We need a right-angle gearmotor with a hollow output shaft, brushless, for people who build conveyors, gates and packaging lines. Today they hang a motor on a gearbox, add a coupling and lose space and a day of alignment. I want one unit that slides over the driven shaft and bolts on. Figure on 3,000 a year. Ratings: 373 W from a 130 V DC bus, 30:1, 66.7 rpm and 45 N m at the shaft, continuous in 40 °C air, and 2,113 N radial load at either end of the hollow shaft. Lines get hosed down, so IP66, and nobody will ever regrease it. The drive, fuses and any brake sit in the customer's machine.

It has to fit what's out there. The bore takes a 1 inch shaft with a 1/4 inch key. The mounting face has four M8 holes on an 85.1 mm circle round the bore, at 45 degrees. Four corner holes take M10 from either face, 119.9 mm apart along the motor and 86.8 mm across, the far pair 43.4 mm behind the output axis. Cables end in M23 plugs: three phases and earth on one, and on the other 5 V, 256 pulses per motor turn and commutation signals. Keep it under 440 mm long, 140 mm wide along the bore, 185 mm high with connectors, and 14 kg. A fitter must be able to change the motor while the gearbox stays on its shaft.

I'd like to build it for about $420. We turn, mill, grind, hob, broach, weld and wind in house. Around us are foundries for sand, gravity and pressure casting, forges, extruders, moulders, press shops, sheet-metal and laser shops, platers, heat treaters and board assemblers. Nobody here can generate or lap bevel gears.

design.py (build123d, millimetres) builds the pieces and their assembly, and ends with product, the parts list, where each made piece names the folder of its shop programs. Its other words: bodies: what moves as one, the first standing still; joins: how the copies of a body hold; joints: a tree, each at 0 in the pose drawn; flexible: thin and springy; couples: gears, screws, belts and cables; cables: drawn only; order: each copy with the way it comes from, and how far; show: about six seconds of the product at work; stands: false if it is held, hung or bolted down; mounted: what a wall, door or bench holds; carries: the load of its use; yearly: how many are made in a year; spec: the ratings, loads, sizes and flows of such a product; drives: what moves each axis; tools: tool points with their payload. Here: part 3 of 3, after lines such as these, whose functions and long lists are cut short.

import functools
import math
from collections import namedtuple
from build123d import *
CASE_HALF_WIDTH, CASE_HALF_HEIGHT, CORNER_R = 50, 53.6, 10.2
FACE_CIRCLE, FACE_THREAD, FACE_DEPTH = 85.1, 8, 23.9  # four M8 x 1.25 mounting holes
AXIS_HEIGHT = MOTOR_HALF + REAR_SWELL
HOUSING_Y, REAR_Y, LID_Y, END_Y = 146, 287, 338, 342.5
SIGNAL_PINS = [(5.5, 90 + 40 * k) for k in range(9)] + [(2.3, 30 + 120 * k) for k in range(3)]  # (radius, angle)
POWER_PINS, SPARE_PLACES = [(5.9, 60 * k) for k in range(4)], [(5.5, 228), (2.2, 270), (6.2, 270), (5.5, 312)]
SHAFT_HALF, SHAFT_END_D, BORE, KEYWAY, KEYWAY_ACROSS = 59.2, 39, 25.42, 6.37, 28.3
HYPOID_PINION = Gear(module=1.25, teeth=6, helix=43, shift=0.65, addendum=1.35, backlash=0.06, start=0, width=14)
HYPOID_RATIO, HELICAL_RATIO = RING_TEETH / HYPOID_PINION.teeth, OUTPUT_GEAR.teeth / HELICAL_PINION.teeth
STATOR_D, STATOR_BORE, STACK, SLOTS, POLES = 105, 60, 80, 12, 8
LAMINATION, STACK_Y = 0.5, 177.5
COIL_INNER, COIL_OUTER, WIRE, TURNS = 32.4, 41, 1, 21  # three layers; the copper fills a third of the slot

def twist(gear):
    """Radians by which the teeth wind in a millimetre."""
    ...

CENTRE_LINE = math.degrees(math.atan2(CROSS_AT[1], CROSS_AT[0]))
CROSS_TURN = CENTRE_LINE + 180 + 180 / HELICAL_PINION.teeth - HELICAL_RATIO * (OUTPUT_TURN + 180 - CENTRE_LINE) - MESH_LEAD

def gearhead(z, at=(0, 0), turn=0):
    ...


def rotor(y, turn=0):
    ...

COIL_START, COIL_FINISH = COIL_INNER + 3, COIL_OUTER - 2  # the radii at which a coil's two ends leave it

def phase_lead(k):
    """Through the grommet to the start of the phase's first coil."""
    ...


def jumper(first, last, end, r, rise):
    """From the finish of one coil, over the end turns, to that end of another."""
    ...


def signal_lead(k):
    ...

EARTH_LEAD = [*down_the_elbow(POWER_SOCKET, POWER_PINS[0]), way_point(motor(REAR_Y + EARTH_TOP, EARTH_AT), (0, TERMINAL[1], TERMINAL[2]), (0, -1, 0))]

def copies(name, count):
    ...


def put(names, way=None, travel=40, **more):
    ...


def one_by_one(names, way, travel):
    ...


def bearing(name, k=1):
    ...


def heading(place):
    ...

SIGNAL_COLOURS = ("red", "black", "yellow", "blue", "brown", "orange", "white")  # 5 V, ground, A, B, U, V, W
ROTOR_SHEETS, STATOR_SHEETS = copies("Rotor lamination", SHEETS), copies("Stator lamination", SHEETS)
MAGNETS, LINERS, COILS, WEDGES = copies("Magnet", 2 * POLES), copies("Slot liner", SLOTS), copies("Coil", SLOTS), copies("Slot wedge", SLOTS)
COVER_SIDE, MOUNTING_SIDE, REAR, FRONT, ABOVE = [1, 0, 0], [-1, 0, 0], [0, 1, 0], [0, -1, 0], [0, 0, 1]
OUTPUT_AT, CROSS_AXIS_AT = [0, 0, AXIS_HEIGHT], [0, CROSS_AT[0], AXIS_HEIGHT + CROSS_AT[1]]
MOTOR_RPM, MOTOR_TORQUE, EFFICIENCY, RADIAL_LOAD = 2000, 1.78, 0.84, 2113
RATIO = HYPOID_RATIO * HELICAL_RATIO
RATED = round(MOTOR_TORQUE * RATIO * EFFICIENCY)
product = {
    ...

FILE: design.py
    "joints": [
        {"name": "output", "type": "hinge", "on": "frame", "moves": "output", "at": OUTPUT_AT, "axis": COVER_SIDE},
        {"name": "cross shaft", "type": "hinge", "on": "frame", "moves": "cross shaft", "at": CROSS_AXIS_AT, "axis": COVER_SIDE},
        {"name": "rotor", "type": "hinge", "on": "frame", "moves": "rotor", "at": [0, STACK_Y, AXIS_HEIGHT], "axis": REAR},
    ],
    "couples": [
        {"follows": "cross shaft", "drive": "output", "ratio": -HELICAL_RATIO, "between": ["Cross shaft-1", "Output gear-1"]},
        {"follows": "rotor", "drive": "cross shaft", "ratio": HYPOID_RATIO, "between": ["Hypoid pinion-1", "Ring gear-1"]},
    ],
    # The motor gives 0.52 N m/A. Rated output takes 3.4 A, or 3.6 A while the gears run in; the winding then loses 12 W, and the iron about 23 W.
    # The peak is the host's current limit, taken as twice the rated current
    "drives": [{"joint": "output", "by": ["Coil-1", "Magnet-1"], "rated": RATED, "peak": 2 * RATED, "speed": 6 * MOTOR_RPM / RATIO, "brake": False}],
    "tools": [{"on": "Hollow shaft-1", "at": [-SHAFT_HALF, 0, AXIS_HEIGHT], "payload_kg": round(RADIAL_LOAD / 9.81)}],
    # Rails, both from the drive in the host machine, which also holds the fuses and the stop circuit:
    #   130 V bus, 3.6 A for good and 7 A peak: power socket -> leads U, V, W of 1.5 mm2 -> four coils a phase in series -> star point.
    #   5 V, 20 mA: signal socket -> plug -> encoder board, which sends back A, B (256 pulses a turn) and the commutation channels U, V, W. No brake, no fan.
    # Earth: power socket -> green and yellow lead -> earth screw; masked joint faces, dowels and screws carry it on to every housing and the lid.
    # The sleeved jumpers and the leads are laced to the end turns, which takes any pull; the lacing isn't drawn
    "cables": [
        *[{"d": 2.2, "finish": f"{colour} plastic", "through": phase_lead(k)} for k, colour in enumerate(("brown", "red", "orange"))],
        {"d": 2.2, "finish": "green plastic", "through": EARTH_LEAD},
        *[{"d": 2.2, "finish": "white plastic", "through": jumper(k, k + 3, COIL_START, COIL_OUTER - 1 - 2 * (k % 3), 15 + 2 * (k % 3))} for k in range(SLOTS - 3)],
        *[{"d": 2.2, "finish": "white plastic", "through": jumper(k, k + 1, COIL_FINISH, COIL_FINISH, 12)} for k in (SLOTS - 3, SLOTS - 2)],  # star point
        *[{"d": 1.1, "finish": f"{colour} plastic", "through": signal_lead(k)} for k, colour in enumerate(SIGNAL_COLOURS)],
    ],
    "order": [
        put("Gear case-1"),
        put(["Output shim-1", "Cross shim-1", *copies("Dowel", 2)], COVER_SIDE, 90),  # the first sets the output's end play, the second the hypoid's backlash
        # Each bearing is pressed on by its inner ring, on the bench.
        {"group": "cross", "steps": [put("Cross shaft-1"), put("Cross key-1", heading(gearhead(0, turn=CROSS_TURN)), 10), put("Ring gear-1", MOUNTING_SIDE),
                                     put("Cross circlip-1", MOUNTING_SIDE, 20), put(bearing("Cross"), MOUNTING_SIDE, 15), put(bearing("Cross", 2), COVER_SIDE, 15)]},
        {"group": "gear train", "steps": [
            put("Hollow shaft-1"), put("Output key-1", ABOVE, 10), put("Output gear-1", COVER_SIDE, 60), put("Output circlip-1", COVER_SIDE),
            put(bearing("Output"), MOUNTING_SIDE), put(bearing("Output", 2), COVER_SIDE), put("@cross", heading(gearhead(0, turn=CENTRE_LINE)), 30)]},
        put("@gear train", COVER_SIDE, 110),  # both shafts, in mesh; then 200 g of extreme-pressure grease, which isn't drawn
        # Grease holds the O-ring in its groove, and the shim for the cross shaft's end play on the floor of its seat.
        {"group": "cover", "steps": [put("Gear cover-1"), put(["Cross shim-2", "Cover gasket-1"], MOUNTING_SIDE, 20)]},
        put("@cover", COVER_SIDE),
        put(copies("Cover screw", 4), COVER_SIDE, 25),
        put("Output seal-1", MOUNTING_SIDE, 20),  # each lip seal goes on over a fitting sleeve
        put("Output seal-2", COVER_SIDE, 20),
        put("Flange seal-1", REAR, 10),
        {"group": "rotor core", "steps": [put(ROTOR_SHEETS[0]), *one_by_one(ROTOR_SHEETS[1:], REAR, 10)]},
        {"group": "rotor", "steps": [
            put("Motor shaft-1"), put("@rotor core", REAR, 135), put(MAGNETS[:POLES], FRONT, 45), put(MAGNETS[POLES:], REAR, 45), put("Rotor sleeve-1", REAR, 135),
            put("Hypoid pinion-1", FRONT, 25), put("Pinion pin-1", heading(rotor(0)), 20), put(bearing("Rear"), REAR),
            put("Encoder hub-1", REAR, 15), put("Hub screw-1", heading(rotor(0)), 8), put("Encoder magnet-1", REAR, 10)]},
        {"group": "stator", "steps": [
            put(STATOR_SHEETS[0]), *one_by_one(STATOR_SHEETS[1:], REAR, 10), put("End insulator-1", FRONT, 10), put("End insulator-2", REAR, 10),
            put(LINERS, REAR, STACK + 15), put(COILS, in_place="wound"), put(WEDGES, REAR, STACK + 15)]},
        {"group": "rear end", "steps": [put("Rear housing-1"), put("Spigot seal-2", FRONT, 15), put("Grommet-1", REAR, 60),
                                        put("Wave spring-1", FRONT, 20)]},  # grease holds it on the floor of its seat
        {"group": "wound frame", "steps": [put("Stator housing-1"), put("@stator", REAR, 130), put("@rear end", REAR), put(copies("Rear screw", 4), REAR, 70)]},
        {"group": "encoder", "steps": [put("Encoder board-1"), put("Encoder header-1", REAR, 10)]},
        # The motor is built, wired and tested as a unit.
        {"group": "motor", "steps": [
            put("Adapter-1"), put(bearing("Front"), REAR, 60), put("Bearing retainer-1", REAR), put(copies("Retainer screw", 3), REAR, 50),
            put("@rotor", REAR, 95),  # a tube through the nut's way backs the inner ring
            put("Rotor nut-1", FRONT, 45), put("Input seal-1", FRONT), put("Pilot seal-1", FRONT), put("Spigot seal-1", REAR, 170),
            # A jig holds the adapter by its pilot, and the rotor's tail in a quill that reaches through the rear housing's passage.
            # The frame comes down on two rods in the through screws' holes, so the magnets never reach the bore.
            put("@wound frame", REAR, 175),
            put(copies("Corner screw", 4), FRONT, 90),
            put("@encoder", REAR),
            put(copies("Board screw", 4), REAR),
            put(copies("Socket seal", 2), ABOVE, 10),
            put(["Signal flange-1", "Power flange-1"], ABOVE, 20),
            put(copies("Socket screw", 8), ABOVE, 25),
            put(["Signal socket-1", "Signal insert-1", "Signal socket ring-1", *copies("Signal pin", len(SIGNAL_PINS))], ABOVE, 20),
            put(["Power socket-1", "Power insert-1", "Power socket ring-1", *copies("Power pin", len(POWER_PINS))], ABOVE, 20),
            put(["Earth terminal-1", "Encoder plug-1"], REAR),
            put("Earth washer-1", REAR),
            put("Earth screw-1", REAR, 50)]},
        put("@motor", REAR, 35, lead=2 * math.pi / twist(HYPOID_PINION), at=OUTPUT_AT),
        put(copies("Adapter screw", 4), REAR, 260),
        put("Lid gasket-1", REAR, 10),  # once the encoder's zero is set at the pads on the board's back
        put("Rear lid-1", REAR, 10),
        put(copies("Lid screw", 4), REAR, 15),
    ],
    "show": [{"move": {"output": 360}, "seconds": 3, "steady": True}, {"move": {"output": 180}, "seconds": 1.5}, {"move": {"output": 0}, "seconds": 1.5}],
    "carries": [{"on": ["Hollow shaft-1"], "newtons": RADIAL_LOAD}],
    "stands": False,
    "mounted": ["Gear case-1"],
    "spec": {
        "grams": 12700, "size": [2 * AXIS_HEIGHT, END_Y + CASE_HALF_HEIGHT, None], "volts": 130, "watts": 373, "ip": 66,
        "mates": [["Gear case-1", f"PCD {FACE_CIRCLE}"], ["Gear case-1", "M8"], ["Gear case-1", "M10"]],
        "loads": [{"joint": "output", "newton_metres": RATED}],
    },
}
